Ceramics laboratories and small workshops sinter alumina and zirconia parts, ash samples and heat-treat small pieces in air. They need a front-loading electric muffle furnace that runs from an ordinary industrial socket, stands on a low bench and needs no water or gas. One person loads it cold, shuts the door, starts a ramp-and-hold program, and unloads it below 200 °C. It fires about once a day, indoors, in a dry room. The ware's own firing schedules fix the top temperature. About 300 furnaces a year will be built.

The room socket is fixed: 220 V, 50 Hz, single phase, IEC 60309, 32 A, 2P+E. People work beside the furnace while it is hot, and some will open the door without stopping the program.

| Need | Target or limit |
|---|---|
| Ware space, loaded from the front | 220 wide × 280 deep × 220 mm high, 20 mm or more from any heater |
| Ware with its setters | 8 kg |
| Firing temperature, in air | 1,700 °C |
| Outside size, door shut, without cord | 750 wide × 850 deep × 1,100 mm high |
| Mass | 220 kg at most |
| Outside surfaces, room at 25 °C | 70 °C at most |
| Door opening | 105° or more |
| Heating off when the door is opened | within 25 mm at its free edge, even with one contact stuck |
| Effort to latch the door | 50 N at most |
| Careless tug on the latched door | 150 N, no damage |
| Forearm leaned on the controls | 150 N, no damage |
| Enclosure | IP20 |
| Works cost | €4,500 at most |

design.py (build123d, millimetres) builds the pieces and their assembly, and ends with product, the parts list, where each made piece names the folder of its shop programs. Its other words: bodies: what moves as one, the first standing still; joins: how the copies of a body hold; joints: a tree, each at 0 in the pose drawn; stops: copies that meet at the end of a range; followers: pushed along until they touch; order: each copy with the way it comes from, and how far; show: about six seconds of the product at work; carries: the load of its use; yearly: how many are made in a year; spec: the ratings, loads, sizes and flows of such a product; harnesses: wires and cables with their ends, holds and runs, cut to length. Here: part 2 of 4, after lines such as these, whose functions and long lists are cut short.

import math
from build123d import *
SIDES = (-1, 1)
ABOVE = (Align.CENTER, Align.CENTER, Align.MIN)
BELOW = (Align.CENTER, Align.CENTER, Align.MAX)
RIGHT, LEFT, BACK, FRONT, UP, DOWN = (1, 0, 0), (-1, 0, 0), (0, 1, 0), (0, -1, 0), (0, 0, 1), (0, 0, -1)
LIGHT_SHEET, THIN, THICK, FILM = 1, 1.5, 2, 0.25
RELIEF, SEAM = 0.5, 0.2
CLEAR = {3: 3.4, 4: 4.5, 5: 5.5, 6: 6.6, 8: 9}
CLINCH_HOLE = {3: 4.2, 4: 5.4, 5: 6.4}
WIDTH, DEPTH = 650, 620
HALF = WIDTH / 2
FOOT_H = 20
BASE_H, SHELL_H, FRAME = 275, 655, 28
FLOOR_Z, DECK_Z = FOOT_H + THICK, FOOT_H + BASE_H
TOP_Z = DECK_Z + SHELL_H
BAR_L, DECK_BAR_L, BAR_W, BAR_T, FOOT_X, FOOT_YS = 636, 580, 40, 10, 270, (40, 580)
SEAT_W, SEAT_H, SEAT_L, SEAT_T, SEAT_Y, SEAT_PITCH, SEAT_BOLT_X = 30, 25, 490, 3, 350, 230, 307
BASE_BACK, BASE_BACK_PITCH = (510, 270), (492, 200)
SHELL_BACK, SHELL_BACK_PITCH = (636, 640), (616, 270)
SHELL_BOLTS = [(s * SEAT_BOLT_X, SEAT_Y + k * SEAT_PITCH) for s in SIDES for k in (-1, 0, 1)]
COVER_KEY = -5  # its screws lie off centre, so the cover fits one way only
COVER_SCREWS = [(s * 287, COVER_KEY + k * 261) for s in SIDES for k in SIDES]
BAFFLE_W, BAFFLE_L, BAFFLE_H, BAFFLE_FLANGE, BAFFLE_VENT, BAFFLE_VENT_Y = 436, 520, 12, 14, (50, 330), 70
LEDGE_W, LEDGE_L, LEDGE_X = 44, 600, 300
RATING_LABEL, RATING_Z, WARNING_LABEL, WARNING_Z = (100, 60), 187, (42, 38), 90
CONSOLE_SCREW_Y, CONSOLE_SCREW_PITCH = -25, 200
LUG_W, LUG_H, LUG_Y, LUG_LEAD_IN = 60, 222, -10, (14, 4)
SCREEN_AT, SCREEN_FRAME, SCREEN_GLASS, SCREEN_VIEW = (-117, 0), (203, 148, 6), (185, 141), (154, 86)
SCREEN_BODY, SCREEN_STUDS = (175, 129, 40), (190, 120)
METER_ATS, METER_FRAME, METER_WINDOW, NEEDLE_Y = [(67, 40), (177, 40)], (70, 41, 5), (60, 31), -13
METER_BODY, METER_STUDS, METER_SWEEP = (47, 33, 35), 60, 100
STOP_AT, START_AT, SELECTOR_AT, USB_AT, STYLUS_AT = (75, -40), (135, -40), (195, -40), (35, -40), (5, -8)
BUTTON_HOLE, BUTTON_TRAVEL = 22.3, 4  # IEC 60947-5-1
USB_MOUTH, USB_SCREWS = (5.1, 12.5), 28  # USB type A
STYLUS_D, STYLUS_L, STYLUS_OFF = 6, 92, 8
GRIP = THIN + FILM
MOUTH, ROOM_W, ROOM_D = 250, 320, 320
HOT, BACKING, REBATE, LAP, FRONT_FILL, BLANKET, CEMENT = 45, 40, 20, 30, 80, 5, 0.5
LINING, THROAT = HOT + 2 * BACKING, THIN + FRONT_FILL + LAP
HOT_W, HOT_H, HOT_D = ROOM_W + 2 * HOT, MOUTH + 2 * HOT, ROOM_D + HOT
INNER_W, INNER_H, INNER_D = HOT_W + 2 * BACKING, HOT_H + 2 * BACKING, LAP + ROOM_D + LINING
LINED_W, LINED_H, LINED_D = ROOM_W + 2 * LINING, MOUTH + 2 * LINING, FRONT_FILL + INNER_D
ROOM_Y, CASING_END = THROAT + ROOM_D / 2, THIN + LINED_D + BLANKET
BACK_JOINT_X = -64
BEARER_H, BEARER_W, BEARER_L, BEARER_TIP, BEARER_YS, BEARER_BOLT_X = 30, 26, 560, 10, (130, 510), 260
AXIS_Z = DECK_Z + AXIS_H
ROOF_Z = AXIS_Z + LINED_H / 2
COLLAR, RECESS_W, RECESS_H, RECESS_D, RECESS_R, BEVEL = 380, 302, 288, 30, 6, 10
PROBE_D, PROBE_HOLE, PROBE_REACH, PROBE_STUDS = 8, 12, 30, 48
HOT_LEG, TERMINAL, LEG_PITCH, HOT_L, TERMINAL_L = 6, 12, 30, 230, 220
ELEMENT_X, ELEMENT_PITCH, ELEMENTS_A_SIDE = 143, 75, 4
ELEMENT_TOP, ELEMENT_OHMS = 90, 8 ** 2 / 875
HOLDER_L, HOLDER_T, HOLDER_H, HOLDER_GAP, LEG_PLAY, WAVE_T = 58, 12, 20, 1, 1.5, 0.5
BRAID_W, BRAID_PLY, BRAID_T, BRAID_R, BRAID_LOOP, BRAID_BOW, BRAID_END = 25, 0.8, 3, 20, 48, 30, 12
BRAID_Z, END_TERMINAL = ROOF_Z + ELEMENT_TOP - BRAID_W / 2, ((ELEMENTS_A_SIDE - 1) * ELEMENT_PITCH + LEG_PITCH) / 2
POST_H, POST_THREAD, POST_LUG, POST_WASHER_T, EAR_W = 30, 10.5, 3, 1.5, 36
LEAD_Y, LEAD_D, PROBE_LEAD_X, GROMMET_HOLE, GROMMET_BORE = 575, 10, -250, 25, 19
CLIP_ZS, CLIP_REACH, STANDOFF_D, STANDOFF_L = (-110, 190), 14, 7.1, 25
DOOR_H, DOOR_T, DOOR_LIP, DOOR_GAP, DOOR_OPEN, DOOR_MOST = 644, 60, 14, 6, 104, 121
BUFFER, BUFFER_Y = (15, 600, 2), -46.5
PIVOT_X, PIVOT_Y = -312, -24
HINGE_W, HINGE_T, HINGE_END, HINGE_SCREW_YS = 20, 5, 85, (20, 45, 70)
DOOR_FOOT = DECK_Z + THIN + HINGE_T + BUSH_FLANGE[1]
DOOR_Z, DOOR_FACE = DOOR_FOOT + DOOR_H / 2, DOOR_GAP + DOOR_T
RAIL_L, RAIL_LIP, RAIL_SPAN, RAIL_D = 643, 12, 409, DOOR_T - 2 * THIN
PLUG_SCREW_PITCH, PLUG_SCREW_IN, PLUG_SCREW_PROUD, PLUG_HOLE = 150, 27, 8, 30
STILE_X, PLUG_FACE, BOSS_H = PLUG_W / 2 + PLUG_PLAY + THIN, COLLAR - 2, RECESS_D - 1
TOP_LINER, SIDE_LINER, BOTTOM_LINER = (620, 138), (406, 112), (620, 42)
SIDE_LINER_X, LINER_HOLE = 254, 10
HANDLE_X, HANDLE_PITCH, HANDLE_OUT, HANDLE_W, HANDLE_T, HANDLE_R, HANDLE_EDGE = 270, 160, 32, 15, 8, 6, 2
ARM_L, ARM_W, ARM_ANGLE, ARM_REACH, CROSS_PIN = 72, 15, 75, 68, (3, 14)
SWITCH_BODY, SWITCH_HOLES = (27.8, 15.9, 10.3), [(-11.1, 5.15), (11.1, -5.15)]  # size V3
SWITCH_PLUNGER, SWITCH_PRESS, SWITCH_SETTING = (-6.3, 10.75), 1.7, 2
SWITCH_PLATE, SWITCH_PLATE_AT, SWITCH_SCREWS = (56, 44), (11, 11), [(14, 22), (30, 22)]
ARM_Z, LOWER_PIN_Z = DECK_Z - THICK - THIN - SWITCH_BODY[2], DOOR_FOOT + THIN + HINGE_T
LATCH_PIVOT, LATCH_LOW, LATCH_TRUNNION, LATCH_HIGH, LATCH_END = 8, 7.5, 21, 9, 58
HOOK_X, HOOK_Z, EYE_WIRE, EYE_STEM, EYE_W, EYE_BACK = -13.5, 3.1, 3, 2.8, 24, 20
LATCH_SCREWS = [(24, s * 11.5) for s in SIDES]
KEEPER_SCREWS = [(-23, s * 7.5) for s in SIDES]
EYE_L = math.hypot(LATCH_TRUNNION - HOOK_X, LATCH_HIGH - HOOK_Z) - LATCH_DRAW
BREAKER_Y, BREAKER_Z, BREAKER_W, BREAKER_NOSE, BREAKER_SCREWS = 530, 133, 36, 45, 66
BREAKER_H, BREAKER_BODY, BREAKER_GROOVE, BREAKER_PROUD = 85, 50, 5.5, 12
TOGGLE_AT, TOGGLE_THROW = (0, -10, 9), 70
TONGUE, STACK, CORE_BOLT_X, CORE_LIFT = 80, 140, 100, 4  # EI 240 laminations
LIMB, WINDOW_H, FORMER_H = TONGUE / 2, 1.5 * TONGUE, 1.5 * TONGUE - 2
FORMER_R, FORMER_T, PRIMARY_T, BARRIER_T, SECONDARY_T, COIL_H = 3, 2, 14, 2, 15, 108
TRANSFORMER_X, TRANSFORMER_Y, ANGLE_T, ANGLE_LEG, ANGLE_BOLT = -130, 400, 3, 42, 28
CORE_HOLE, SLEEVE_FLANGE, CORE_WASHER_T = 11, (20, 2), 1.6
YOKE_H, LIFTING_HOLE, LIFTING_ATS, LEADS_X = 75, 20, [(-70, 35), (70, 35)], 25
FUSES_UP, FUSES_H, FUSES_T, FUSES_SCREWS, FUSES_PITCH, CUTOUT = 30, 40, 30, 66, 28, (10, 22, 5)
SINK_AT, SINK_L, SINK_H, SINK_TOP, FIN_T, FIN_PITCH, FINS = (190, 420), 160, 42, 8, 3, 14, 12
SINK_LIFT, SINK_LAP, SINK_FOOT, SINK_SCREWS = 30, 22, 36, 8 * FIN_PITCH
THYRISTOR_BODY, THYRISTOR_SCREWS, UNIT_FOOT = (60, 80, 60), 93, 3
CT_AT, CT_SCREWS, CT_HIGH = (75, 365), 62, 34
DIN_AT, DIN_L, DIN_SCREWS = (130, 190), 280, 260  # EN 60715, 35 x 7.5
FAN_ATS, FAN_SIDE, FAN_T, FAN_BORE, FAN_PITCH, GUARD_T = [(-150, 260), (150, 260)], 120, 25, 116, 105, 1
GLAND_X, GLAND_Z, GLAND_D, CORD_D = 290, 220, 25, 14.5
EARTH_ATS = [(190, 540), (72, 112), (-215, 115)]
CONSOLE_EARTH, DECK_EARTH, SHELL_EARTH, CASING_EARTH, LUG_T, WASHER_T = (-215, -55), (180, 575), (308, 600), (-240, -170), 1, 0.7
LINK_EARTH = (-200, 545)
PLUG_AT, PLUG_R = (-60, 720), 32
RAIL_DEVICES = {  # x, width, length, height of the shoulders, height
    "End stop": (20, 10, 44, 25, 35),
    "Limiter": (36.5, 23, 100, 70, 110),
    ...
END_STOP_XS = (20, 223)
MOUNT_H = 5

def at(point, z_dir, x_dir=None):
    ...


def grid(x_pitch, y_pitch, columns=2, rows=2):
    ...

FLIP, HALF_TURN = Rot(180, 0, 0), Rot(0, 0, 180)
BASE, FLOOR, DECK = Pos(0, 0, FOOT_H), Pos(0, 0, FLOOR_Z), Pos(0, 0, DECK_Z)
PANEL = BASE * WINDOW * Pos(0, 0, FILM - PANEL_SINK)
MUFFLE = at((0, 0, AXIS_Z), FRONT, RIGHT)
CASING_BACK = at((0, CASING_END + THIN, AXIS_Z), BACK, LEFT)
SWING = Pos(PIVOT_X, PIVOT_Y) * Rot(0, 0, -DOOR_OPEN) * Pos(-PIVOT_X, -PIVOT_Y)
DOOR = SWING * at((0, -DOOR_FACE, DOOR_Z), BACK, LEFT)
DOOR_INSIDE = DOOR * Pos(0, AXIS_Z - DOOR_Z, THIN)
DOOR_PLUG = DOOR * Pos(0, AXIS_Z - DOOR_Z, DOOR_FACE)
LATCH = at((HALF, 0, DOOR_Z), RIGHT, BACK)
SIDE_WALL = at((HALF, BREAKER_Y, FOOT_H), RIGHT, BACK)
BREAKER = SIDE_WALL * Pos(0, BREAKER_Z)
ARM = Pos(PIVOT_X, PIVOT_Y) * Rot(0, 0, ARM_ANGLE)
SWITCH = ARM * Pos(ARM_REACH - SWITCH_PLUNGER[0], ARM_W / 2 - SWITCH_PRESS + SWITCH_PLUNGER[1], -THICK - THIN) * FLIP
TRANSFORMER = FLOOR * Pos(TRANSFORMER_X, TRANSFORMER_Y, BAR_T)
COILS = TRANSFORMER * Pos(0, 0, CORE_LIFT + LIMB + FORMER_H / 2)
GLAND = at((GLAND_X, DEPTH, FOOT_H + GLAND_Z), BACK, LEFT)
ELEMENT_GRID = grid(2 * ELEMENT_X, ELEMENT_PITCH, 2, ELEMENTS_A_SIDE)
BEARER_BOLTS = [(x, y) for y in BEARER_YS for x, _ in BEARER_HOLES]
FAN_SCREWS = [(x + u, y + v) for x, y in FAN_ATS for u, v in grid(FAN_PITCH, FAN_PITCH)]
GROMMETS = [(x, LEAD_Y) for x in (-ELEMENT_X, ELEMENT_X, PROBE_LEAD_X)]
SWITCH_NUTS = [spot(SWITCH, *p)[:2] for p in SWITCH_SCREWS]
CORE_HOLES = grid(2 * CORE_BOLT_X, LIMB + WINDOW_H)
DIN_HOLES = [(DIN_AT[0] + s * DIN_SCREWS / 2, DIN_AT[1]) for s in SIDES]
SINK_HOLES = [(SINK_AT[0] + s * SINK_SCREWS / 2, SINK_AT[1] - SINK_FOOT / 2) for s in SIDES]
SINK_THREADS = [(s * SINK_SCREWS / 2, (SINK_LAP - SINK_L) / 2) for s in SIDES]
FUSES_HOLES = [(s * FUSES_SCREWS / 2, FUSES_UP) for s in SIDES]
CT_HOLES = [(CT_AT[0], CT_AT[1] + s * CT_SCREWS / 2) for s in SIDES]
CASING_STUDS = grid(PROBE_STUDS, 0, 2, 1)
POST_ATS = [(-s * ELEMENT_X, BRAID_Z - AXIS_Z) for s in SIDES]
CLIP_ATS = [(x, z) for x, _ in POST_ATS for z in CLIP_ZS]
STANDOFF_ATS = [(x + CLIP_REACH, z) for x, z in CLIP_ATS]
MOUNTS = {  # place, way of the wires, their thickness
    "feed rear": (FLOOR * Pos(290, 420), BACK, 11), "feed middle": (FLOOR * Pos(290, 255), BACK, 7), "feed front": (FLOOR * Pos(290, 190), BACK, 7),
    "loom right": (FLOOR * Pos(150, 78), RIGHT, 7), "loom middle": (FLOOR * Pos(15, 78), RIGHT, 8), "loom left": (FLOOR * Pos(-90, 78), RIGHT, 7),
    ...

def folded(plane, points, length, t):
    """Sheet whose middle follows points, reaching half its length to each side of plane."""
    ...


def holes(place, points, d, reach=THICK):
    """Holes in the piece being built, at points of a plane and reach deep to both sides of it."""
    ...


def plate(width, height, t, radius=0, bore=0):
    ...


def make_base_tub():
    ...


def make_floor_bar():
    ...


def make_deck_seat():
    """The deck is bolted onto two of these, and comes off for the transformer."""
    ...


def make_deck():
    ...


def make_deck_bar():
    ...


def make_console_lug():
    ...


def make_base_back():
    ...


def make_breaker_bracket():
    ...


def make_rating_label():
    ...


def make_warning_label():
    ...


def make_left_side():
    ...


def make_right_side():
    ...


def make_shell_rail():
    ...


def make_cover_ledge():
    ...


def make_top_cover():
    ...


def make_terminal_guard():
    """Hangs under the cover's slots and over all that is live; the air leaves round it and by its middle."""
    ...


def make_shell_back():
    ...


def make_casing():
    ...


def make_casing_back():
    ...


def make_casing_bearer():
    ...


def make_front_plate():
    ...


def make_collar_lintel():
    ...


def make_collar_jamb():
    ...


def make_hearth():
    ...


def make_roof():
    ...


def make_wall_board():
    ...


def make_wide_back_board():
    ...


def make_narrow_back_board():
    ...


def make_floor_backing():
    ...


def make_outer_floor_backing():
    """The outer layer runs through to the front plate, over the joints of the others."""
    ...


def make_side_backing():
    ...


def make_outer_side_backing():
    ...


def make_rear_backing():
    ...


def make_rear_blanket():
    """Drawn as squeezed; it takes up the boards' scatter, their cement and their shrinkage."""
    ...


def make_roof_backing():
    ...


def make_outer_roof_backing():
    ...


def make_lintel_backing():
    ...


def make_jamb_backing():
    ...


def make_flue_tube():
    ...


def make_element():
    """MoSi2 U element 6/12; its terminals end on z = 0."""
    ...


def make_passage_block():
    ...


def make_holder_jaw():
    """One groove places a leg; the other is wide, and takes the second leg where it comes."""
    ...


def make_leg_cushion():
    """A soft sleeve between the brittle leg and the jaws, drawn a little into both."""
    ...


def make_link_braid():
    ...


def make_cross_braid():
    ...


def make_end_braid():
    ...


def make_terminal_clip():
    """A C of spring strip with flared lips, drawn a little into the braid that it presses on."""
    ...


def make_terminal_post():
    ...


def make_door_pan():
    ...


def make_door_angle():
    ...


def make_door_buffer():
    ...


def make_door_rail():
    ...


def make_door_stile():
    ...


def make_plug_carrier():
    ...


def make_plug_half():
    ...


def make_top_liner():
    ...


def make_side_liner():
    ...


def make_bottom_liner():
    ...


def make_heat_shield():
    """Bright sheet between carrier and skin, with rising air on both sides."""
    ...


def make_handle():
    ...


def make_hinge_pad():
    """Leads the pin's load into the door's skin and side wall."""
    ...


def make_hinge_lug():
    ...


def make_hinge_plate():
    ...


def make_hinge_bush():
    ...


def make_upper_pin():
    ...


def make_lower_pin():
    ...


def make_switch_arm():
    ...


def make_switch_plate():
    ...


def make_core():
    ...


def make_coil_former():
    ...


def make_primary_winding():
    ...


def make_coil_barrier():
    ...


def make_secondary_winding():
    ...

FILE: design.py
def make_core_angle():
    with BuildPart() as angle:
        add(folded(Plane.YZ, [(ANGLE_T / 2, ANGLE_LEG), (ANGLE_T / 2, ANGLE_T / 2), (ANGLE_LEG, ANGLE_T / 2)], 3 * TONGUE, ANGLE_T))
        holes(Pos(0, ANGLE_BOLT), grid(2 * CORE_BOLT_X, 0, 2, 1), CLEAR[8], ANGLE_T)
        holes(at((0, 0, CORE_LIFT + LIMB / 2), BACK, LEFT), grid(2 * CORE_BOLT_X, 0, 2, 1), CORE_HOLE, ANGLE_T)
    return angle.part


def make_yoke_plate():
    """Clamps the upper yoke, takes the hoist's hooks and carries the voltmeter's fuses."""
    with BuildPart() as yoke:
        with Locations((0, (YOKE_H - LIMB) / 2)):
            add(plate(3 * TONGUE, YOKE_H, ANGLE_T, 4))
        holes(Pos(), grid(2 * CORE_BOLT_X, 0, 2, 1), CORE_HOLE, ANGLE_T)
        holes(Pos(), LIFTING_ATS, LIFTING_HOLE, ANGLE_T)
        holes(Pos(), FUSES_HOLES, 4, ANGLE_T)
    return yoke.part


def make_bolt_sleeve():
    """Parts a core bolt from the sheets and from one clamp, so that no shorted turn is made."""
    with BuildPart() as sleeve:
        Cylinder(CORE_HOLE / 2 - 0.25, STACK + 2 * ANGLE_T - 1, align=BELOW)
        Cylinder(SLEEVE_FLANGE[0] / 2, SLEEVE_FLANGE[1], align=ABOVE)
        Hole(4.2)
    return sleeve.part


def sink_section():
    width = (FINS - 1) * FIN_PITCH + FIN_T
    with BuildSketch() as section:
        Rectangle(width, SINK_H, align=(Align.CENTER, Align.MIN))
        with GridLocations(FIN_PITCH, 0, FINS - 1, 1):
            Rectangle(FIN_PITCH - FIN_T, 2 * (SINK_H - SINK_TOP), mode=Mode.SUBTRACT)
    return section.sketch


def make_heat_sink():
    with BuildPart() as sink:
        extrude(Plane.XZ * sink_section(), SINK_L / 2, both=True)
        holes(Pos(0, 0, SINK_H), grid(0, THYRISTOR_SCREWS, 1, 2) + SINK_THREADS, 4, SINK_TOP)
    return sink.part


def make_sink_bracket():
    """Holds the sink off the floor, its fins upright and open at both ends."""
    t = THICK / 2
    with BuildPart() as bracket:
        add(folded(Plane.YZ, [(-SINK_FOOT, t), (-t, t), (-t, SINK_LIFT + SINK_LAP)], SINK_SCREWS + SINK_LAP, THICK))
        holes(Pos(0, -SINK_FOOT / 2), grid(SINK_SCREWS, 0, 2, 1), CLEAR[4])
        holes(at((0, 0, SINK_LIFT + SINK_L / 2), FRONT, RIGHT), SINK_THREADS, CLEAR[4])
    return bracket.part


# ---------------------------------------------------------------- Bought: latch
def make_latch_base():
    with BuildPart() as base:
        with BuildSketch(Plane.XZ):
            with Locations((LATCH_PIVOT, LATCH_LOW)):
                Circle(4)
                Rectangle(8, LATCH_LOW, align=(Align.CENTER, Align.MAX))
        extrude(amount=6.5, both=True)
        with Locations(*[at((LATCH_PIVOT, s * 8.2, LATCH_LOW), (0, s, 0)) for s in SIDES]):  # rivets
            Cylinder(1.5, 3, align=BELOW)
            Cylinder(2.8, 1, align=ABOVE)
        Box(40, 10, 40, mode=Mode.SUBTRACT)
        with BuildSketch():
            with Locations((12, 0)):
                Rectangle(16, 13)
            with Locations((23, 0)):
                RectangleRounded(15, 30, 4)
        extrude(amount=THIN)
        holes(Pos(), LATCH_SCREWS, CLEAR[3])
    return base.part


def make_latch_lever():
    with BuildPart() as lever:
        with BuildSketch():
            RectangleRounded(2 * LATCH_END, 16.2, 6)
            RectangleRounded(2 * (LATCH_END - THIN), 13.2, 4.5, mode=Mode.SUBTRACT)
        extrude(amount=20)
        with BuildSketch(Plane.XZ):  # its heel lands on the base, past dead centre
            Polygon((4, 6), (6, 4), (18, 4), (22, THIN), (28, THIN), (34, 9), (LATCH_END, 14), (LATCH_END, 18),
                    (26, 13), (6, 12), (4, 10), align=None)
        extrude(amount=10, both=True, mode=Mode.INTERSECT)
        holes(Rot(90, 0, 0), [(LATCH_PIVOT, LATCH_LOW), (LATCH_TRUNNION, LATCH_HIGH)], 3.1, 10)
    return lever.part


def make_latch_eye():
    """The triangular eye on its threaded stem, along x from the trunnion."""
    with BuildPart() as eye:
        with BuildLine():
            loop = FilletPolyline((17, 0), (EYE_L, -EYE_W / 2 - 1), (EYE_L, EYE_W / 2 + 1), radius=3, close=True)
        with BuildSketch(Plane((EYE_L, 0, 0), z_dir=BACK)):
            Circle(EYE_WIRE / 2)
        sweep(path=loop)
        with Locations(at((-5, 0, 0), RIGHT)):
            Cylinder(EYE_STEM / 2, 24, align=ABOVE)
    return eye.part


def make_latch_trunnion():
    with BuildPart() as trunnion:
        with Locations(Rot(90, 0, 0)):
            Cylinder(3, 13)
            Cylinder(1.5, 17)
        holes(Rot(0, 90, 0), [(0, 0)], EYE_STEM, 3)
    return trunnion.part


def make_latch_keeper():
    with BuildPart() as keeper:
        with BuildSketch(Plane.XZ):
            with Locations((HOOK_X, HOOK_Z)):
                Circle(HOOK_Z)
                Circle(HOOK_Z - THIN, mode=Mode.SUBTRACT)
                Rectangle(10, 10, align=(Align.MAX, Align.CENTER), mode=Mode.SUBTRACT)
            with Locations((HOOK_X, 0)):
                Rectangle(6, THIN, align=(Align.MAX, Align.MIN))
        extrude(amount=6, both=True)
        with Locations((KEEPER_SCREWS[0][0], 0)):
            add(plate(11, EYE_W, THIN, 4))
        holes(Pos(), KEEPER_SCREWS, CLEAR[3])
    return keeper.part


# ---------------------------------------------------------------- Bought: controls
def make_controller():
    with BuildPart() as housing:
        add(plate(*SCREEN_FRAME, 2))
        Box(*SCREEN_BODY, align=BELOW)
        with Locations((0, 0, SCREEN_FRAME[2])):
            Box(SCREEN_GLASS[0] + 2, SCREEN_GLASS[1] + 2, 2, align=BELOW, mode=Mode.SUBTRACT)
        with GridLocations(*SCREEN_STUDS, 2, 2):
            Cylinder(1.5, 8, align=BELOW)
    return housing.part


def make_controller_screen():
    with BuildPart() as screen:
        Box(*SCREEN_GLASS, 2, align=BELOW)
        Box(*SCREEN_VIEW, 0.5, align=BELOW, mode=Mode.SUBTRACT)
    return screen.part


def make_meter():
    with BuildPart() as meter:
        add(plate(*METER_FRAME, 1))
        Box(*METER_BODY, align=BELOW)
        with Locations((0, 0, 1)):
            Box(*METER_WINDOW, METER_FRAME[2], align=ABOVE, mode=Mode.SUBTRACT)
        with GridLocations(METER_STUDS, 0, 2, 1):
            Cylinder(1.5, 8, align=BELOW)
    return meter.part


def make_meter_dial():
    with BuildPart() as dial:
        Box(*METER_WINDOW, 1.5, align=BELOW)
        with Locations((0, NEEDLE_Y)):
            Hole(1.05)
            with PolarLocations(23, 11, 90 - METER_SWEEP / 2, METER_SWEEP, endpoint=True):
                Box(4, 0.6, 0.6, mode=Mode.SUBTRACT)
    return dial.part


def make_meter_needle():
    with BuildPart() as needle:
        Cylinder(1, 2.4)
        with Locations(Rot(0, 0, METER_SWEEP / 2) * Pos(0, 12, 0.7)):
            Box(0.8, 24, 0.6)
    return needle.part


def make_operator_bezel():
    with BuildPart() as bezel:
        Cylinder(15, 10, align=ABOVE)
        chamfer(bezel.edges().sort_by(Axis.Z)[-1], 2)
        Cylinder(11, 18, align=BELOW)
        with Locations((0, 11.4)):
            Box(3, 2.4, 1.6, align=BELOW)
        with Locations((0, 0, 1)):
            Cylinder(11.65, 10, align=ABOVE, mode=Mode.SUBTRACT)
    return bezel.part


def make_operator_nut():
    with BuildPart() as nut:
        Cylinder(14, 5, align=BELOW)
        with PolarLocations(14, 12):
            Hole(1)
        Hole(11)
    return nut.part


def make_contact_block():
    with BuildPart() as block:
        Box(30, 34, 10, align=BELOW)
        Box(10, 38, 36, align=BELOW)
        Cylinder(11, 4, align=BELOW, mode=Mode.SUBTRACT)
    return block.part


def make_button():
    with BuildPart() as button:
        with Locations((0, 0, 1 + BUTTON_TRAVEL)):
            Cylinder(11.5, 8, align=ABOVE)
        fillet(button.edges().sort_by(Axis.Z)[-1], 2)
    return button.part


def make_selector_knob():
    with BuildPart() as knob:
        with Locations((0, 0, 1)):
            Cylinder(11.5, 10, align=ABOVE)
        with Locations((0, 0, 10.2)):
            Cylinder(14, 3, align=ABOVE)
        with BuildSketch(Plane.XY.offset(10.2)):
            with Locations((-2, 0)):
                RectangleRounded(32, 8, 3)
        extrude(amount=14, taper=3)
        fillet(knob.edges().group_by(Axis.Z)[-1], 1)
    return knob.part


def make_usb_socket():
    with BuildPart() as socket:
        with Locations((0, 0, -GRIP)):
            Box(11, USB_SCREWS + 9, 8, align=BELOW)
            Box(11, 19, 28, align=BELOW)
        Box(USB_MOUTH[0] + 2, USB_MOUTH[1] + 2, GRIP, align=BELOW)
        Box(*USB_MOUTH, 9, align=BELOW, mode=Mode.SUBTRACT)
        with Locations((1.2, 0, -0.5)):
            Box(1.8, 11, 9, align=BELOW)
        holes(Pos(), grid(0, USB_SCREWS, 1, 2), 3, 12)
    return socket.part


def make_stylus():
    with BuildPart() as stylus:
        with BuildSketch(Plane.XZ):
            r, end = STYLUS_D / 2, STYLUS_L / 2
            Polygon((0, -end), (0.6, -end), (r, 10 - end), (r, end - 10), (r + 1, end - 10), (r + 1, end), (0, end), align=None)
        revolve()
    return stylus.part


def make_stylus_clip():
    with BuildPart() as clip:
        Cylinder(8, STYLUS_OFF + 1, align=ABOVE)
        fillet(clip.edges().sort_by(Axis.Z)[-1], 2)
        holes(Rot(90, 0, 0), [(0, STYLUS_OFF)], STYLUS_D - 0.1, 10)
    return clip.part


def make_door_switch():
    with BuildPart() as body:
        add(plate(*SWITCH_BODY, 1))
        holes(at((*SWITCH_PLUNGER, SWITCH_BODY[2] / 2), BACK), [(0, 0)], 3.3, 8.2)
        with Locations(*[(SWITCH_BODY[0] / 2, s * 4, SWITCH_BODY[2] / 2) for s in SIDES]):
            Box(16, 0.5, 4.8)
        holes(Pos(), SWITCH_HOLES, 3.1, SWITCH_BODY[2])
    return body.part


def make_switch_plunger():
    with BuildPart() as plunger:
        with Locations(at((*SWITCH_PLUNGER, SWITCH_BODY[2] / 2), BACK)):
            Cylinder(1.6, 6, align=BELOW)
        fillet(plunger.edges().sort_by(Axis.Y)[-1], 1)
    return plunger.part


def make_breaker():
    with BuildPart() as breaker:
        with Locations((0, 0, -THICK)):
            Box(BREAKER_W, BREAKER_NOSE, BREAKER_PROUD + THICK, align=ABOVE)
            fillet(breaker.edges().filter_by(Axis.X).group_by(Axis.Z)[-1], 4)
            Box(BREAKER_W, BREAKER_H, BREAKER_BODY, align=BELOW)
        with Locations((0, 0, -THICK - BREAKER_BODY)):
            Box(BREAKER_W, 35.4, BREAKER_GROOVE, align=ABOVE, mode=Mode.SUBTRACT)
        with Locations(at(TOGGLE_AT, RIGHT)):
            Cylinder(8, BREAKER_W)
        with Locations(*[(s * BREAKER_W / 4, TOGGLE_AT[1], TOGGLE_AT[2] - 7.1) for s in SIDES]):
            Box(11, 18, 20, align=ABOVE, mode=Mode.SUBTRACT)
        Box(0.6, BREAKER_NOSE, 20, align=ABOVE, mode=Mode.SUBTRACT)  # joint between the poles
    return breaker.part


def make_breaker_toggle():
    with BuildPart() as toggle:
        with GridLocations(BREAKER_W / 2, 0, 2, 1):
            Cylinder(7, 10.8, rotation=(0, 90, 0))
            Box(10.8, 5, 13, align=ABOVE)
        with Locations((0, 0, 13)):
            Cylinder(4, BREAKER_W, rotation=(0, 90, 0))
    return toggle.part


# ---------------------------------------------------------------- Bought: switchgear
def make_din_rail():
    with BuildPart() as rail:
        with BuildSketch(Plane.YZ):
            Polygon((0, 0), (13.5, 0), (13.5, 6.5), (17.5, 6.5), (17.5, 7.5), (12.5, 7.5), (12.5, 1), (0, 1), align=None)
            mirror(about=Plane.YZ)
        extrude(amount=DIN_L / 2, both=True)
        holes(Pos(), grid(DIN_SCREWS, 0, 2, 1), CLEAR[4])
    return rail.part


def make_rail_device(name):
    _, width, length, shoulder, height = RAIL_DEVICES[name]
    with BuildPart() as device:
        with BuildSketch(Plane.YZ):
            with Locations((0, 2)):
                Rectangle(length, shoulder - 2, align=(Align.CENTER, Align.MIN))
                Rectangle(0.6 * length, height - 2, align=(Align.CENTER, Align.MIN))
            Rectangle(34, 15, mode=Mode.SUBTRACT)
            with Locations((0, 6.95)):
                Rectangle(35.2, 1.1, mode=Mode.SUBTRACT)
        extrude(amount=width / 2, both=True)
    return device.part


def make_thyristor_module():
    with BuildPart() as module:
        add(plate(THYRISTOR_BODY[0], THYRISTOR_SCREWS + 12, UNIT_FOOT, 2))
        add(plate(*THYRISTOR_BODY, 2))
        holes(Pos(), grid(0, THYRISTOR_SCREWS, 1, 2), CLEAR[4], UNIT_FOOT)
    return module.part


def make_meter_fuses():
    with BuildPart() as block:
        add(plate(FUSES_SCREWS + 10, FUSES_H, UNIT_FOOT, 2))
        add(plate(2 * FUSES_PITCH, FUSES_H, FUSES_T, 2))
        holes(Pos(), grid(FUSES_SCREWS, 0, 2, 1), CLEAR[4], UNIT_FOOT)
    return block.part


def make_thermal_cutout():
    return plate(*CUTOUT, 2)


def make_current_transformer():
    with BuildPart() as ring:
        add(plate(22, CT_SCREWS + 12, UNIT_FOOT, 3))
        Box(22, 30, CT_HIGH, align=ABOVE)
        with Locations(at((0, 0, CT_HIGH), RIGHT)):
            Cylinder(25, 22)
            Hole(12)
        holes(Pos(), grid(0, CT_SCREWS, 1, 2), CLEAR[4], UNIT_FOOT)
    return ring.part


def make_thermocouple():
    with BuildPart() as probe:
        Cylinder(PROBE_D / 2, THIN + BLANKET + LINING + PROBE_REACH, align=BELOW)
        fillet(probe.edges().sort_by(Axis.Z)[0], 3)
        add(plate(PROBE_STUDS + 14, 32, 2, 6))
        Cylinder(15, 24, align=ABOVE)
        holes(Pos(), grid(PROBE_STUDS, 0, 2, 1), CLEAR[4])
    return probe.part


def make_fan_frame():
    with BuildPart() as frame:
        add(plate(FAN_SIDE, FAN_SIDE, FAN_T, 6, FAN_BORE))
        Cylinder(21, 3, align=ABOVE)
        Cylinder(2, 15, align=ABOVE)
        with PolarLocations(0, 2, angular_range=180):
            Box(FAN_BORE + 1, 4, 3, align=ABOVE)
        holes(Pos(), grid(FAN_PITCH, FAN_PITCH), CLEAR[4], FAN_T)
    return frame.part


def make_fan_rotor():
    with BuildPart() as rotor:
        with Locations((0, 0, 14)):
            Cylinder(21, 20)
            with PolarLocations(35, 7):
                Box(40, 26, 1.2, rotation=(40, 0, 0))
        Cylinder(2.05, 30, mode=Mode.SUBTRACT)
    return rotor.part


def make_fan_guard():
    with BuildPart() as guard:
        with BuildSketch():
            RectangleRounded(FAN_SIDE, FAN_SIDE, 6)
            for r in range(FAN_BORE // 2, 20, -8):
                Circle(r, mode=Mode.SUBTRACT)
                Circle(r - 6.5)
            with PolarLocations(0, 2, 45, 180):
                Rectangle(FAN_SIDE, 3)
        extrude(amount=GUARD_T)
        holes(Pos(), grid(FAN_PITCH, FAN_PITCH), CLEAR[4])
    return guard.part


def make_gland():
    with BuildPart() as gland:
        Cylinder(14, 30, align=ABOVE)
        fillet(gland.edges().sort_by(Axis.Z)[-1], 5)
        with BuildSketch(Plane.XY, Plane.XY.offset(11)):
            RegularPolygon(15, 6, major_radius=False)
        extrude(amount=7)
        Cylinder(GLAND_D / 2, 10, align=BELOW)
        Hole(CORD_D / 2)
    return gland.part


def make_mains_plug():
    """IEC 60309, 32 A, 2P+E; the cord leaves at z = 0."""
    with BuildPart() as plug:
        with BuildSketch(Plane.XZ):
            Polygon((0, 0), (16, 0), (18, 28), (PLUG_R, 55), (PLUG_R, 115), (28.5, 115), (28.5, 160), (25, 160), (25, 116), (0, 116), align=None)
        revolve()
        for angle, d in ((0, 8), (120, 6), (240, 6)):
            with Locations(Rot(0, 0, angle) * Pos(12.5, 0, 116)):
                Cylinder(d / 2, 42, align=ABOVE)
    return plug.part


def make_grommet():
    with BuildPart() as grommet:
        Cylinder(GROMMET_HOLE / 2, THICK, align=BELOW)
        Cylinder(GROMMET_HOLE / 2 + 2, 2, align=ABOVE)
        with Locations((0, 0, -THICK)):
            Cone(GROMMET_HOLE / 2 - 0.5, GROMMET_HOLE / 2 + 0.8, 3, align=BELOW)
        Hole(GROMMET_BORE / 2)
    return grommet.part


def make_lead_clip():
    with BuildPart() as clip:
        with BuildSketch(Plane.XZ):
            Rectangle(CLIP_REACH + 6, 2, align=(Align.MIN, Align.MIN))
            with Locations((0, LEAD_D / 2 + 2)):
                Circle(LEAD_D / 2 + 2)
                Circle(LEAD_D / 2, mode=Mode.SUBTRACT)
        extrude(amount=6, both=True)
        holes(Pos(), [(CLIP_REACH, 0)], CLEAR[4])
    return clip.part


def make_tie_mount():
    with BuildPart() as mount:
        add(plate(25, 25, 1.5, 2))
        Box(10, 10, MOUNT_H, align=ABOVE)
        with Locations((0, 0, 1.5)):
            Box(5.5, 10, 2, align=ABOVE, mode=Mode.SUBTRACT)
            Box(10, 5.5, 2, align=ABOVE, mode=Mode.SUBTRACT)
    return mount.part


def make_rubber_foot():
    with BuildPart() as foot:
        Cone(17, 20, FOOT_H, align=BELOW)
        Cylinder(19, 2, align=BELOW, mode=Mode.SUBTRACT)
    return foot.part


def make_foot_stud():
    with BuildPart() as stud:
        Cylinder(19, 2, align=BELOW)
        Cylinder(4, 23, align=ABOVE)
    return stud.part


# ---------------------------------------------------------------- Bought: fasteners
def make_cap_screw(d, length):
    head, key = {4: (7, 3), 5: (8.5, 4), 6: (10, 5), 8: (13, 6)}[d]
    with BuildPart() as screw:
        Cylinder(head / 2, d, align=ABOVE)
        Cylinder(d / 2, length, align=BELOW)
        with BuildSketch(Plane.XY.offset(d)):
            RegularPolygon(key / 2, 6, major_radius=False)
        extrude(amount=-0.55 * d, mode=Mode.SUBTRACT)
    return screw.part


def make_pan_screw(d, length):
    head, high = {3: (5.6, 2.4), 4: (8, 3.1), 5: (9.5, 3.7)}[d]
    with BuildPart() as screw:
        Cylinder(head / 2, high, align=ABOVE)
        fillet(screw.edges().sort_by(Axis.Z)[-1], high / 2)
        Cylinder(d / 2, length, align=BELOW)
        with Locations((0, 0, high)), PolarLocations(0, 2, angular_range=180):
            Box(d, d / 5, high, mode=Mode.SUBTRACT)
    return screw.part


def make_stud(d, length):
    with BuildPart() as stud:
        Cylinder(d / 2, length, align=ABOVE)
    return stud.part


def make_cross_pin():
    d, length = CROSS_PIN
    with BuildPart() as pin:
        Cylinder(d / 2, length)
        Hole(d / 2 - 0.6)
        Box(d, 0.4, length, align=(Align.MIN, Align.CENTER, Align.CENTER), mode=Mode.SUBTRACT)
    return pin.part


def make_nut(d):
    flats, high = {3: (5.5, 2.4), 4: (7, 3.2), 5: (8, 4.7), 6: (10, 5.2), 8: (13, 6.8), GLAND_D: (32, 6)}[d]
    with BuildPart() as nut:
        with BuildSketch():
            RegularPolygon(flats / 2, 6, major_radius=False)
            Circle(d / 2, mode=Mode.SUBTRACT)
        extrude(amount=high)
    return nut.part


def make_ring(bore, d, height):
    """A washer as it lies tightened, or a standoff."""
    with BuildPart() as ring:
        Cylinder(d / 2, height, align=ABOVE)
        Hole(bore / 2)
    return ring.part


def make_clinch_nut(d):
    body, high = {3: (6.3, 1.5), 4: (7.9, 2), 5: (8.7, 2)}[d]
    with BuildPart() as nut:
        Cylinder(body / 2, high, align=ABOVE)
        Cylinder(CLINCH_HOLE[d] / 2, 0.9, align=BELOW)
        Hole(d / 2)
    return nut.part


# ---------------------------------------------------------------- Assembly
def spread(place, points, z=0, turn=Pos()):
    return [place * Pos(x, y, z) * turn for x, y in points]


def both(place, offset):
    """A place and its twin, half a turn round."""
    return [place * offset, place * HALF_TURN * offset]


def on_rail(name):
    return FLOOR * Pos(RAIL_DEVICES[name][0], DIN_AT[1])


ROOM = Pos(0, ROOM_Y, AXIS_Z)
INNER, OUTER, FILL = (Pos(0, THIN + y, AXIS_Z) for y in (FRONT_FILL + INNER_D / 2, LINED_D / 2, FRONT_FILL / 2))
BEHIND = MUFFLE * Pos(0, 0, -THROAT - HOT_D)
TOP = Pos(0, DEPTH / 2, TOP_Z)
BASE_REAR = at((0, DEPTH, FOOT_H + BASE_H / 2), BACK, LEFT)
SHELL_REAR = at((0, DEPTH, DECK_Z + SHELL_H / 2), BACK, LEFT)
PIVOT = Pos(PIVOT_X, PIVOT_Y)
LOWER_PAD, UPPER_PAD = (SWING * PIVOT * Pos(0, 0, DOOR_FOOT + z) for z in (THIN, DOOR_H - THIN - HINGE_T))
DOOR_ARM = SWING * ARM * Pos(0, 0, ARM_Z)
DOOR_SWITCHES = [DECK * SWITCH * Pos(0, 0, k * SWITCH_BODY[2]) for k in (0, 1)]
EYE = LATCH * Pos(LATCH_TRUNNION, 0, LATCH_HIGH) * Rot(0, -EYE_BACK, 0)
TOGGLE = BREAKER * Pos(*TOGGLE_AT) * Rot(TOGGLE_THROW / 2, 0, 0)
THYRISTOR = FLOOR * at((*SINK_AT, SINK_LIFT + SINK_L / 2), FRONT, RIGHT)
SCREEN, STOP, START, SELECTOR, USB, STYLUS, AMMETER, VOLTMETER = spread(
    PANEL, [SCREEN_AT, STOP_AT, START_AT, SELECTOR_AT, USB_AT, STYLUS_AT, *METER_ATS])
FEET = spread(BASE, [(s * FOOT_X, y) for y in FOOT_YS for s in SIDES])
EARTHS = [  # the face under each lug, and its sheet
    *[(p, THICK) for p in spread(FLOOR, [*EARTH_ATS, CONSOLE_EARTH]) + spread(DECK, [DECK_EARTH])],
    (DECK * Pos(*SHELL_EARTH, THIN), THIN), (CASING_BACK * Pos(*CASING_EARTH), THIN),
    (FLOOR * Pos(*LINK_EARTH), THICK), (DECK * Pos(*LINK_EARTH, -THICK) * FLIP, THICK)]
FANS = spread(DECK, FAN_ATS, -THICK, FLIP)
BAR_YS = (*FOOT_YS, *[TRANSFORMER_Y + s * (STACK / 2 + ANGLE_BOLT) for s in SIDES])
CORE = TRANSFORMER * Pos(0, 0, CORE_LIFT + LIMB + WINDOW_H / 2)
SLEEVES, CORE_NUTS = ([CORE * at((x, s * (STACK / 2 + ANGLE_T), z), (0, s, 0)) for x, z in CORE_HOLES] for s in (1, -1))
CORE_HEADS = [p * Pos(0, 0, SLEEVE_FLANGE[1]) for p in SLEEVES]
YOKES = both(CORE, at((0, STACK / 2, (LIMB + WINDOW_H) / 2), BACK, LEFT))
FUSES = YOKES[0] * Pos(0, FUSES_UP, ANGLE_T)
COIL_FACE = STACK / 2 + FORMER_R + FORMER_T + PRIMARY_T + BARRIER_T + SECONDARY_T
COIL_CUTOUT = COILS * at((0, -COIL_FACE, COIL_H / 4), FRONT, RIGHT)
CONSOLE_SCREWS = [at((s * HALF, CONSOLE_SCREW_Y, FOOT_H + (BASE_H + k * CONSOLE_SCREW_PITCH) / 2), (s, 0, 0)) for s in SIDES for k in SIDES]
ELEMENTS = [Pos(x, ROOM_Y + y, ROOF_Z) * Rot(0, 0, 0 if x > 0 else 180) for x, y in ELEMENT_GRID]
JAWS = [e * at((0, 0, HOLDER_H / 2), out, BACK) for e in ELEMENTS for out in (RIGHT, LEFT)]
JAW_BACKS = [p * Pos(0, 0, HOLDER_GAP / 2 + HOLDER_T) for p in JAWS]
BRAIDS = Pos(0, ROOM_Y, BRAID_Z)
LINKS = [BRAIDS * Pos(x, y) * Rot(0, 0, 0 if x > 0 else 180) for x, y in grid(2 * ELEMENT_X, ELEMENT_PITCH, 2, ELEMENTS_A_SIDE - 1)]
LEGS = [e * Pos(0, s * LEG_PITCH / 2) for e in ELEMENTS for s in SIDES]
TERMINALS = [Pos(0, s * LEG_PITCH / 2, BRAID_Z - ROOF_Z) * e for e in ELEMENTS for s in SIDES]
POST_TOPS = spread(CASING_BACK, POST_ATS, POST_H + BRAID_T)
LEAD_CLIPS = spread(CASING_BACK, CLIP_ATS, STANDOFF_L - THIN)
PLUG_SCREWS = [p for k in (-1, 0, 1) for p in both(DOOR_PLUG, at((STILE_X + THICK, k * PLUG_SCREW_PITCH, -PLUG_SCREW_IN), RIGHT))]
LINER_START = RAIL_SPAN / 2 + RAIL_LIP + RELIEF

if __name__ == "__main__":
    def each(piece, places):
        return [place * piece for place in places]

    bezel, ring_nut, contacts, button = make_operator_bezel(), make_operator_nut(), make_contact_block(), make_button()
    meter, dial, needle, pane = make_meter(), make_meter_dial(), make_meter_needle(), plate(*METER_WINDOW, 0.8)
    clinch_3, clinch_4, clinch_5 = (make_clinch_nut(d) for d in (3, 4, 5))
    assembly = Compound(children=[
        BASE * make_base_tub(),  # Base tub-1
        *each(make_floor_bar(), spread(FLOOR, [(0, y) for y in BAR_YS])),  # Floor bar
        *each(make_deck_seat(), both(DECK * Pos(0, SEAT_Y, -THICK), Pos(THICK - HALF, 0) * FLIP)),  # Deck seat
        DECK * make_deck(),  # Deck-1
        *each(make_deck_bar(), spread(DECK, [(0, y) for y in BEARER_YS], -THICK - BAR_T)),  # Deck bar
        *each(make_console_lug(), [at((s * (HALF - THICK), LUG_Y, FOOT_H + BASE_H / 2), (-s, 0, 0), BACK) for s in SIDES]),  # Console lug
        *each(clinch_5, [p * Pos(0, 0, -2 * THICK) * FLIP for p in CONSOLE_SCREWS]),  # Lug nut
        *each(clinch_4, spread(BASE, DIN_HOLES + SINK_HOLES + CT_HOLES, 0, FLIP)),  # Floor nut
        *each(clinch_4, spread(BASE_REAR, grid(*BASE_BACK_PITCH), -THICK, FLIP)),  # Post nut
        *each(clinch_4, spread(DECK, FAN_SCREWS + SWITCH_NUTS)),  # Deck nut
        *each(make_stud(6, 16), [p * Pos(0, 0, -t) for p, t in EARTHS]),  # Earth stud
        *each(make_ring(6.4, 11, WASHER_T), [p * Pos(0, 0, LUG_T) for p, _ in EARTHS]),  # Earth washer
        *each(make_nut(6), [p * Pos(0, 0, LUG_T + WASHER_T) for p, _ in EARTHS]),  # Earth nut
        *each(make_rubber_foot(), FEET),  # Rubber foot
        *each(make_foot_stud(), FEET),  # Foot stud
        BASE_REAR * make_base_back(),  # Base back-1
        SIDE_WALL * Pos(0, RATING_Z) * make_rating_label(),  # Rating label-1
        SIDE_WALL * Pos(0, WARNING_Z) * make_warning_label(),  # Warning label-1

        CORE * make_core(),  # Transformer core-1
        COILS * make_coil_former(),  # Coil former-1
        COILS * make_primary_winding(),  # Primary winding-1
        COILS * make_coil_barrier(),  # Coil barrier-1
        COILS * make_secondary_winding(),  # Secondary winding-1
        *each(make_core_angle(), both(TRANSFORMER, Pos(0, STACK / 2))),  # Core angle
        *each(make_yoke_plate(), YOKES),  # Yoke plate
        *each(make_bolt_sleeve(), SLEEVES),  # Bolt sleeve
        *each(make_ring(8.4, 16, CORE_WASHER_T), CORE_HEADS + CORE_NUTS),  # Core washer
        *each(make_cap_screw(8, 160), [p * Pos(0, 0, CORE_WASHER_T) for p in CORE_HEADS]),  # Core bolt
        *each(make_nut(8), [p * Pos(0, 0, CORE_WASHER_T) for p in CORE_NUTS]),  # Core nut
        FUSES * make_meter_fuses(),  # Meter fuses-1
        *each(make_cap_screw(4, 8), spread(YOKES[0], FUSES_HOLES, ANGLE_T + UNIT_FOOT)),  # Yoke screw
        COIL_CUTOUT * make_thermal_cutout(),  # Thermal cut-out-1
        *each(make_cap_screw(8, 12), spread(TRANSFORMER, grid(2 * CORE_BOLT_X, STACK + 2 * ANGLE_BOLT), ANGLE_T)),  # Angle screw
        THYRISTOR * Pos(0, 0, -SINK_H) * make_heat_sink(),  # Heat sink-1
        FLOOR * Pos(*SINK_AT) * make_sink_bracket(),  # Sink bracket-1
        THYRISTOR * make_thyristor_module(),  # Thyristor module-1
        *each(make_cap_screw(4, 10), spread(THYRISTOR, grid(0, THYRISTOR_SCREWS, 1, 2), UNIT_FOOT) + spread(THYRISTOR, SINK_THREADS, THICK)),  # Module screw
        FLOOR * Pos(*CT_AT) * make_current_transformer(),  # Current transformer-1
        FLOOR * Pos(*DIN_AT) * make_din_rail(),  # DIN rail-1
        *each(make_cap_screw(4, 8), spread(FLOOR, DIN_HOLES, 1) + spread(FLOOR, SINK_HOLES, THICK) + spread(FLOOR, CT_HOLES, UNIT_FOOT)),  # Floor screw
        *each(make_rail_device("End stop"), spread(FLOOR, [(x, DIN_AT[1]) for x in END_STOP_XS])),  # End stop
        on_rail("Limiter") * make_rail_device("Limiter"),  # Limiter-1
        on_rail("Distribution block") * make_rail_device("Distribution block"),  # Distribution block-1
        on_rail("Power supply") * make_rail_device("Power supply"),  # Power supply-1
        on_rail("Control fuse") * make_rail_device("Control fuse"),  # Control fuse-1
        on_rail("Fast fuse") * make_rail_device("Fast fuse"),  # Fast fuse-1
        on_rail("Contactor") * make_rail_device("Contactor"),  # Contactor-1
        BREAKER * make_breaker(),  # Breaker-1
        TOGGLE * make_breaker_toggle(),  # Breaker toggle-1
        BREAKER * Pos(0, 0, -THICK) * FLIP * make_breaker_bracket(),  # Breaker bracket-1
        *each(clinch_4, spread(BREAKER, grid(BREAKER_SCREWS, 0, 2, 1), -THICK - THIN, FLIP)),  # Bracket nut
        *each(make_cap_screw(4, 8), spread(BREAKER, grid(BREAKER_SCREWS, 0, 2, 1))),  # Bracket screw
        *each(make_fan_frame(), FANS),  # Fan frame
        *each(make_fan_rotor(), FANS),  # Fan rotor
        *each(make_fan_guard(), [p * Pos(0, 0, FAN_T) for p in FANS]),  # Fan guard
        *each(make_cap_screw(4, 30), spread(DECK, FAN_SCREWS, -THICK - FAN_T - GUARD_T, FLIP)),  # Fan screw
        *each(make_grommet(), spread(DECK, GROMMETS)),  # Grommet
        *each(make_tie_mount(), [place for place, *_ in MOUNTS.values()]),  # Tie mount
        GLAND * make_gland(),  # Cable gland-1
        GLAND * Pos(0, 0, -THICK) * FLIP * make_nut(GLAND_D),  # Gland nut-1
        at((*PLUG_AT, PLUG_R), LEFT) * make_mains_plug(),  # Mains plug-1
        DOOR_SWITCHES[0] * Pos(0, 0, -THIN) * make_switch_plate(),  # Switch plate-1
        *each(make_pan_screw(4, 8), spread(DOOR_SWITCHES[0], SWITCH_SCREWS)),  # Plate screw
        *each(make_door_switch(), DOOR_SWITCHES),  # Door switch
        *each(make_switch_plunger(), DOOR_SWITCHES),  # Switch plunger
        *each(make_stud(3, 25), spread(DOOR_SWITCHES[0], SWITCH_HOLES, -THIN)),  # Switch stud
        *each(make_nut(3), spread(DOOR_SWITCHES[1], SWITCH_HOLES, SWITCH_BODY[2])),  # Switch nut

        DECK * Pos(0, (CASING_END + THIN) / 2, BEARER_H) * make_casing(),  # Casing-1
        MUFFLE * make_front_plate(),  # Front plate-1
        CASING_BACK * make_casing_back(),  # Casing back-1
        *each(make_casing_bearer(), spread(DECK, [(0, y) for y in BEARER_YS])),  # Casing bearer
        *each(clinch_5, spread(DECK, BEARER_BOLTS, THICK)),  # Bearer nut
        *each(make_stud(4, 10), spread(CASING_BACK, CASING_STUDS, -THIN)),  # Casing stud
        *each(make_nut(4), spread(CASING_BACK, CASING_STUDS, 2)),  # Casing nut

        *each(make_ring(4, STANDOFF_D, STANDOFF_L), spread(CASING_BACK, STANDOFF_ATS, -THIN)),  # Standoff
        *each(make_lead_clip(), LEAD_CLIPS),  # Lead clip
        *each(make_pan_screw(4, 8), [p * Pos(CLIP_REACH, 0, 2) for p in LEAD_CLIPS]),  # Clip screw
        *each(make_stud(6, 10), spread(CASING_BACK, POST_ATS, -THIN)),  # Insulator stud
        *each(make_terminal_post(), spread(CASING_BACK, POST_ATS)),  # Post insulator
        CASING_BACK * make_thermocouple(),  # Thermocouple-1
        OUTER * Pos(0, 0, -LINED_H / 2) * make_outer_floor_backing(),  # Outer floor backing-1
        INNER * Pos(0, 0, -INNER_H / 2) * make_floor_backing(),  # Floor backing-1
        *each(make_outer_side_backing(), both(OUTER, at((-INNER_W / 2, 0, 0), LEFT, BACK))),  # Outer side backing
        *each(make_side_backing(), both(INNER, at((-HOT_W / 2, 0, 0), LEFT, BACK))),  # Side backing
        BEHIND * Pos(0, 0, -2 * BACKING - BLANKET) * make_rear_blanket(),  # Rear blanket-1
        *each(make_rear_backing(), [BEHIND * Pos(0, 0, -k * BACKING) for k in (2, 1)]),  # Rear backing
        Pos(0, ROOM_Y, ROOF_Z - BACKING) * make_roof_backing(),  # Roof backing-1
        Pos(0, ROOM_Y, ROOF_Z) * make_outer_roof_backing(),  # Outer roof backing-1
        *each(make_lintel_backing(), [FILL * turn * Pos(0, 0, -INNER_H / 2) for turn in (Pos(), FLIP)]),  # Lintel backing
        *each(make_jamb_backing(), both(FILL, at((-COLLAR / 2, 0, 0), LEFT, BACK))),  # Jamb backing
        *each(make_collar_lintel(), both(MUFFLE, HALF_TURN)),  # Collar lintel
        *each(make_collar_jamb(), both(MUFFLE, HALF_TURN)),  # Collar jamb
        ROOM * Pos(0, 0, -MOUTH / 2) * make_hearth(),  # Hearth-1
        *each(make_wall_board(), both(ROOM * Pos(0, -LAP / 2), at((-ROOM_W / 2, 0, 0), LEFT, BACK))),  # Wall board
        BEHIND * make_wide_back_board(),  # Wide back board-1
        BEHIND * Pos((BACK_JOINT_X - HOT_W / 2) / 2, 0) * make_narrow_back_board(),  # Narrow back board-1
        ROOM * Pos(0, 0, MOUTH / 2) * Rot(0, 180, 0) * make_roof(),  # Roof-1
        Pos(0, ROOM_Y, TOP_Z) * make_flue_tube(),  # Flue tube-1

        *each(make_element(), [e * Pos(0, 0, ELEMENT_TOP) for e in ELEMENTS]),  # Heating element
        *each(make_passage_block(), ELEMENTS),  # Passage block
        *each(make_leg_cushion(), LEGS),  # Leg cushion
        *each(make_holder_jaw(), JAWS),  # Holder jaw
        *each(make_cap_screw(5, 35), JAW_BACKS[1::2]),  # Holder screw
        *each(make_ring(5.3, 10, WAVE_T), JAW_BACKS[::2]),  # Holder washer
        *each(make_nut(5), [p * Pos(0, 0, WAVE_T) for p in JAW_BACKS[::2]]),  # Holder nut
        *each(make_link_braid(), LINKS),  # Link braid
        BRAIDS * Pos(0, -END_TERMINAL) * make_cross_braid(),  # Cross braid-1
        *each(make_end_braid(), [BRAIDS * turn * Pos(ELEMENT_X, END_TERMINAL) for turn in (Rot(0, 180, 0), Pos())]),  # End braid
        *each(make_terminal_clip(), TERMINALS),  # Terminal clip
        *each(make_ring(6.4, 14, POST_WASHER_T), [p * Pos(0, 0, POST_LUG) for p in POST_TOPS]),  # Terminal washer
        *each(make_cap_screw(6, 16), [p * Pos(0, 0, POST_LUG + POST_WASHER_T) for p in POST_TOPS]),  # Terminal screw

        DECK * Pos(-HALF, 0) * make_left_side(),  # Left side-1
        DECK * Pos(HALF, 0) * make_right_side(),  # Right side-1
        *each(make_shell_rail(), [DECK * Pos(0, y, z) * Rot(90 * k, 0, 0) for k, (y, z) in enumerate([(0, 0), (DEPTH, 0), (DEPTH, SHELL_H), (0, SHELL_H)])]),  # Shell rail
        *each(make_cover_ledge(), both(TOP * Pos(0, COVER_KEY), Pos(-LEDGE_X, 0, -THIN - HINGE_T))),  # Cover ledge
        *each(clinch_5, spread(DECK, SHELL_BOLTS, THIN)),  # Shell nut
        *each(clinch_4, spread(SHELL_REAR, grid(*SHELL_BACK_PITCH, 2, 3)[::-1], -THIN, FLIP)),  # Back nut
        *each(make_cap_screw(5, 20), spread(DECK, BEARER_BOLTS, -THICK - BAR_T, FLIP)),  # Bearer screw
        *each(make_cap_screw(5, 10), spread(DECK, SHELL_BOLTS, -THICK - SEAT_T, FLIP)),  # Deck screw
        SHELL_REAR * make_shell_back(),  # Shell back-1
        *each(make_pan_screw(4, 8), spread(BASE_REAR, grid(*BASE_BACK_PITCH), THIN) + spread(SHELL_REAR, grid(*SHELL_BACK_PITCH, 2, 3), THIN)),  # Back screw
        TOP * Pos(0, 0, -THIN) * make_top_cover(),  # Top cover-1
        TOP * Pos(0, 0, -THIN - BAFFLE_H) * make_terminal_guard(),  # Terminal guard-1
        *each(make_pan_screw(4, 8), spread(TOP, COVER_SCREWS)),  # Cover screw
        PIVOT * Pos(0, 0, DECK_Z + THIN) * make_hinge_lug(),  # Hinge lug-1
        PIVOT * Pos(0, 0, TOP_Z) * make_hinge_plate(),  # Hinge plate-1
        *each(make_hinge_bush(), [PIVOT * Pos(0, 0, DECK_Z + THIN + HINGE_T) * FLIP, PIVOT * Pos(0, 0, TOP_Z)]),  # Hinge bush
        *each(make_cap_screw(5, 12), [Pos(PIVOT_X, y, TOP_Z + HINGE_T) for y in HINGE_SCREW_YS]),  # Hinge screw
        LATCH * make_latch_base(),  # Latch base-1
        LATCH * make_latch_lever(),  # Latch lever-1
        EYE * make_latch_trunnion(),  # Latch trunnion-1
        EYE * make_latch_eye(),  # Latch eye-1
        *each(clinch_3, spread(LATCH, LATCH_SCREWS, -THIN, FLIP)),  # Latch nut
        *each(make_pan_screw(3, 6), spread(LATCH, LATCH_SCREWS, THIN)),  # Latch screw

        DOOR * make_door_pan(),  # Door pan-1
        *each(make_door_angle(), both(DOOR, Pos(0, DOOR_H / 2 - THIN, DOOR_T) * FLIP)),  # Door angle
        *each(make_door_rail(), both(DOOR_INSIDE, at((0, -RAIL_SPAN / 2, RAIL_D / 2), FRONT, RIGHT))),  # Door rail
        *each(make_door_stile(), both(DOOR_INSIDE, Pos(STILE_X, 0))),  # Door stile
        *each(make_hinge_pad(), [LOWER_PAD, UPPER_PAD]),  # Hinge pad
        SWING * ARM * Pos(0, 0, LOWER_PIN_Z) * FLIP * make_lower_pin(),  # Lower pin-1
        UPPER_PAD * make_upper_pin(),  # Upper pin-1
        DOOR_INSIDE * Pos(0, LINER_START + TOP_LINER[1] / 2) * make_top_liner(),  # Top liner-1
        DOOR_INSIDE * Pos(0, -LINER_START - BOTTOM_LINER[1] / 2) * make_bottom_liner(),  # Bottom liner-1
        *each(make_side_liner(), spread(DOOR_INSIDE, grid(2 * SIDE_LINER_X, 0, 2, 1), turn=Rot(0, 0, 90))),  # Side liner
        DOOR_INSIDE * make_heat_shield(),  # Heat shield-1
        SWING * at((-HALF, BUFFER_Y, DOOR_Z), LEFT, BACK) * make_door_buffer(),  # Door buffer-1
        DOOR_PLUG * make_plug_carrier(),  # Plug carrier-1
        *each(make_plug_half(), both(DOOR_PLUG, Pos())),  # Door plug half
        *each(make_pan_screw(5, 35), [p * Pos(0, 0, PLUG_SCREW_PROUD) for p in PLUG_SCREWS]),  # Carrier screw
        *each(make_nut(5), PLUG_SCREWS),  # Carrier nut
        *each(clinch_5, [p * Pos(0, 0, -THICK - THIN) * FLIP for p in PLUG_SCREWS]),  # Plug nut
        DOOR * at((-HANDLE_X, 0, 0), LEFT, BACK) * make_handle(),  # Handle-1
        *each(make_pan_screw(4, 10), spread(DOOR * Pos(-HANDLE_X, 0), grid(0, HANDLE_PITCH, 1, 2), THIN)),  # Handle screw
        SWING * LATCH * make_latch_keeper(),  # Latch keeper-1
        *each(clinch_3, spread(SWING * LATCH, KEEPER_SCREWS, -THIN, FLIP)),  # Keeper nut
        *each(make_pan_screw(3, 6), spread(SWING * LATCH, KEEPER_SCREWS, THIN)),  # Keeper screw
        DOOR_ARM * make_switch_arm(),  # Switch arm-1
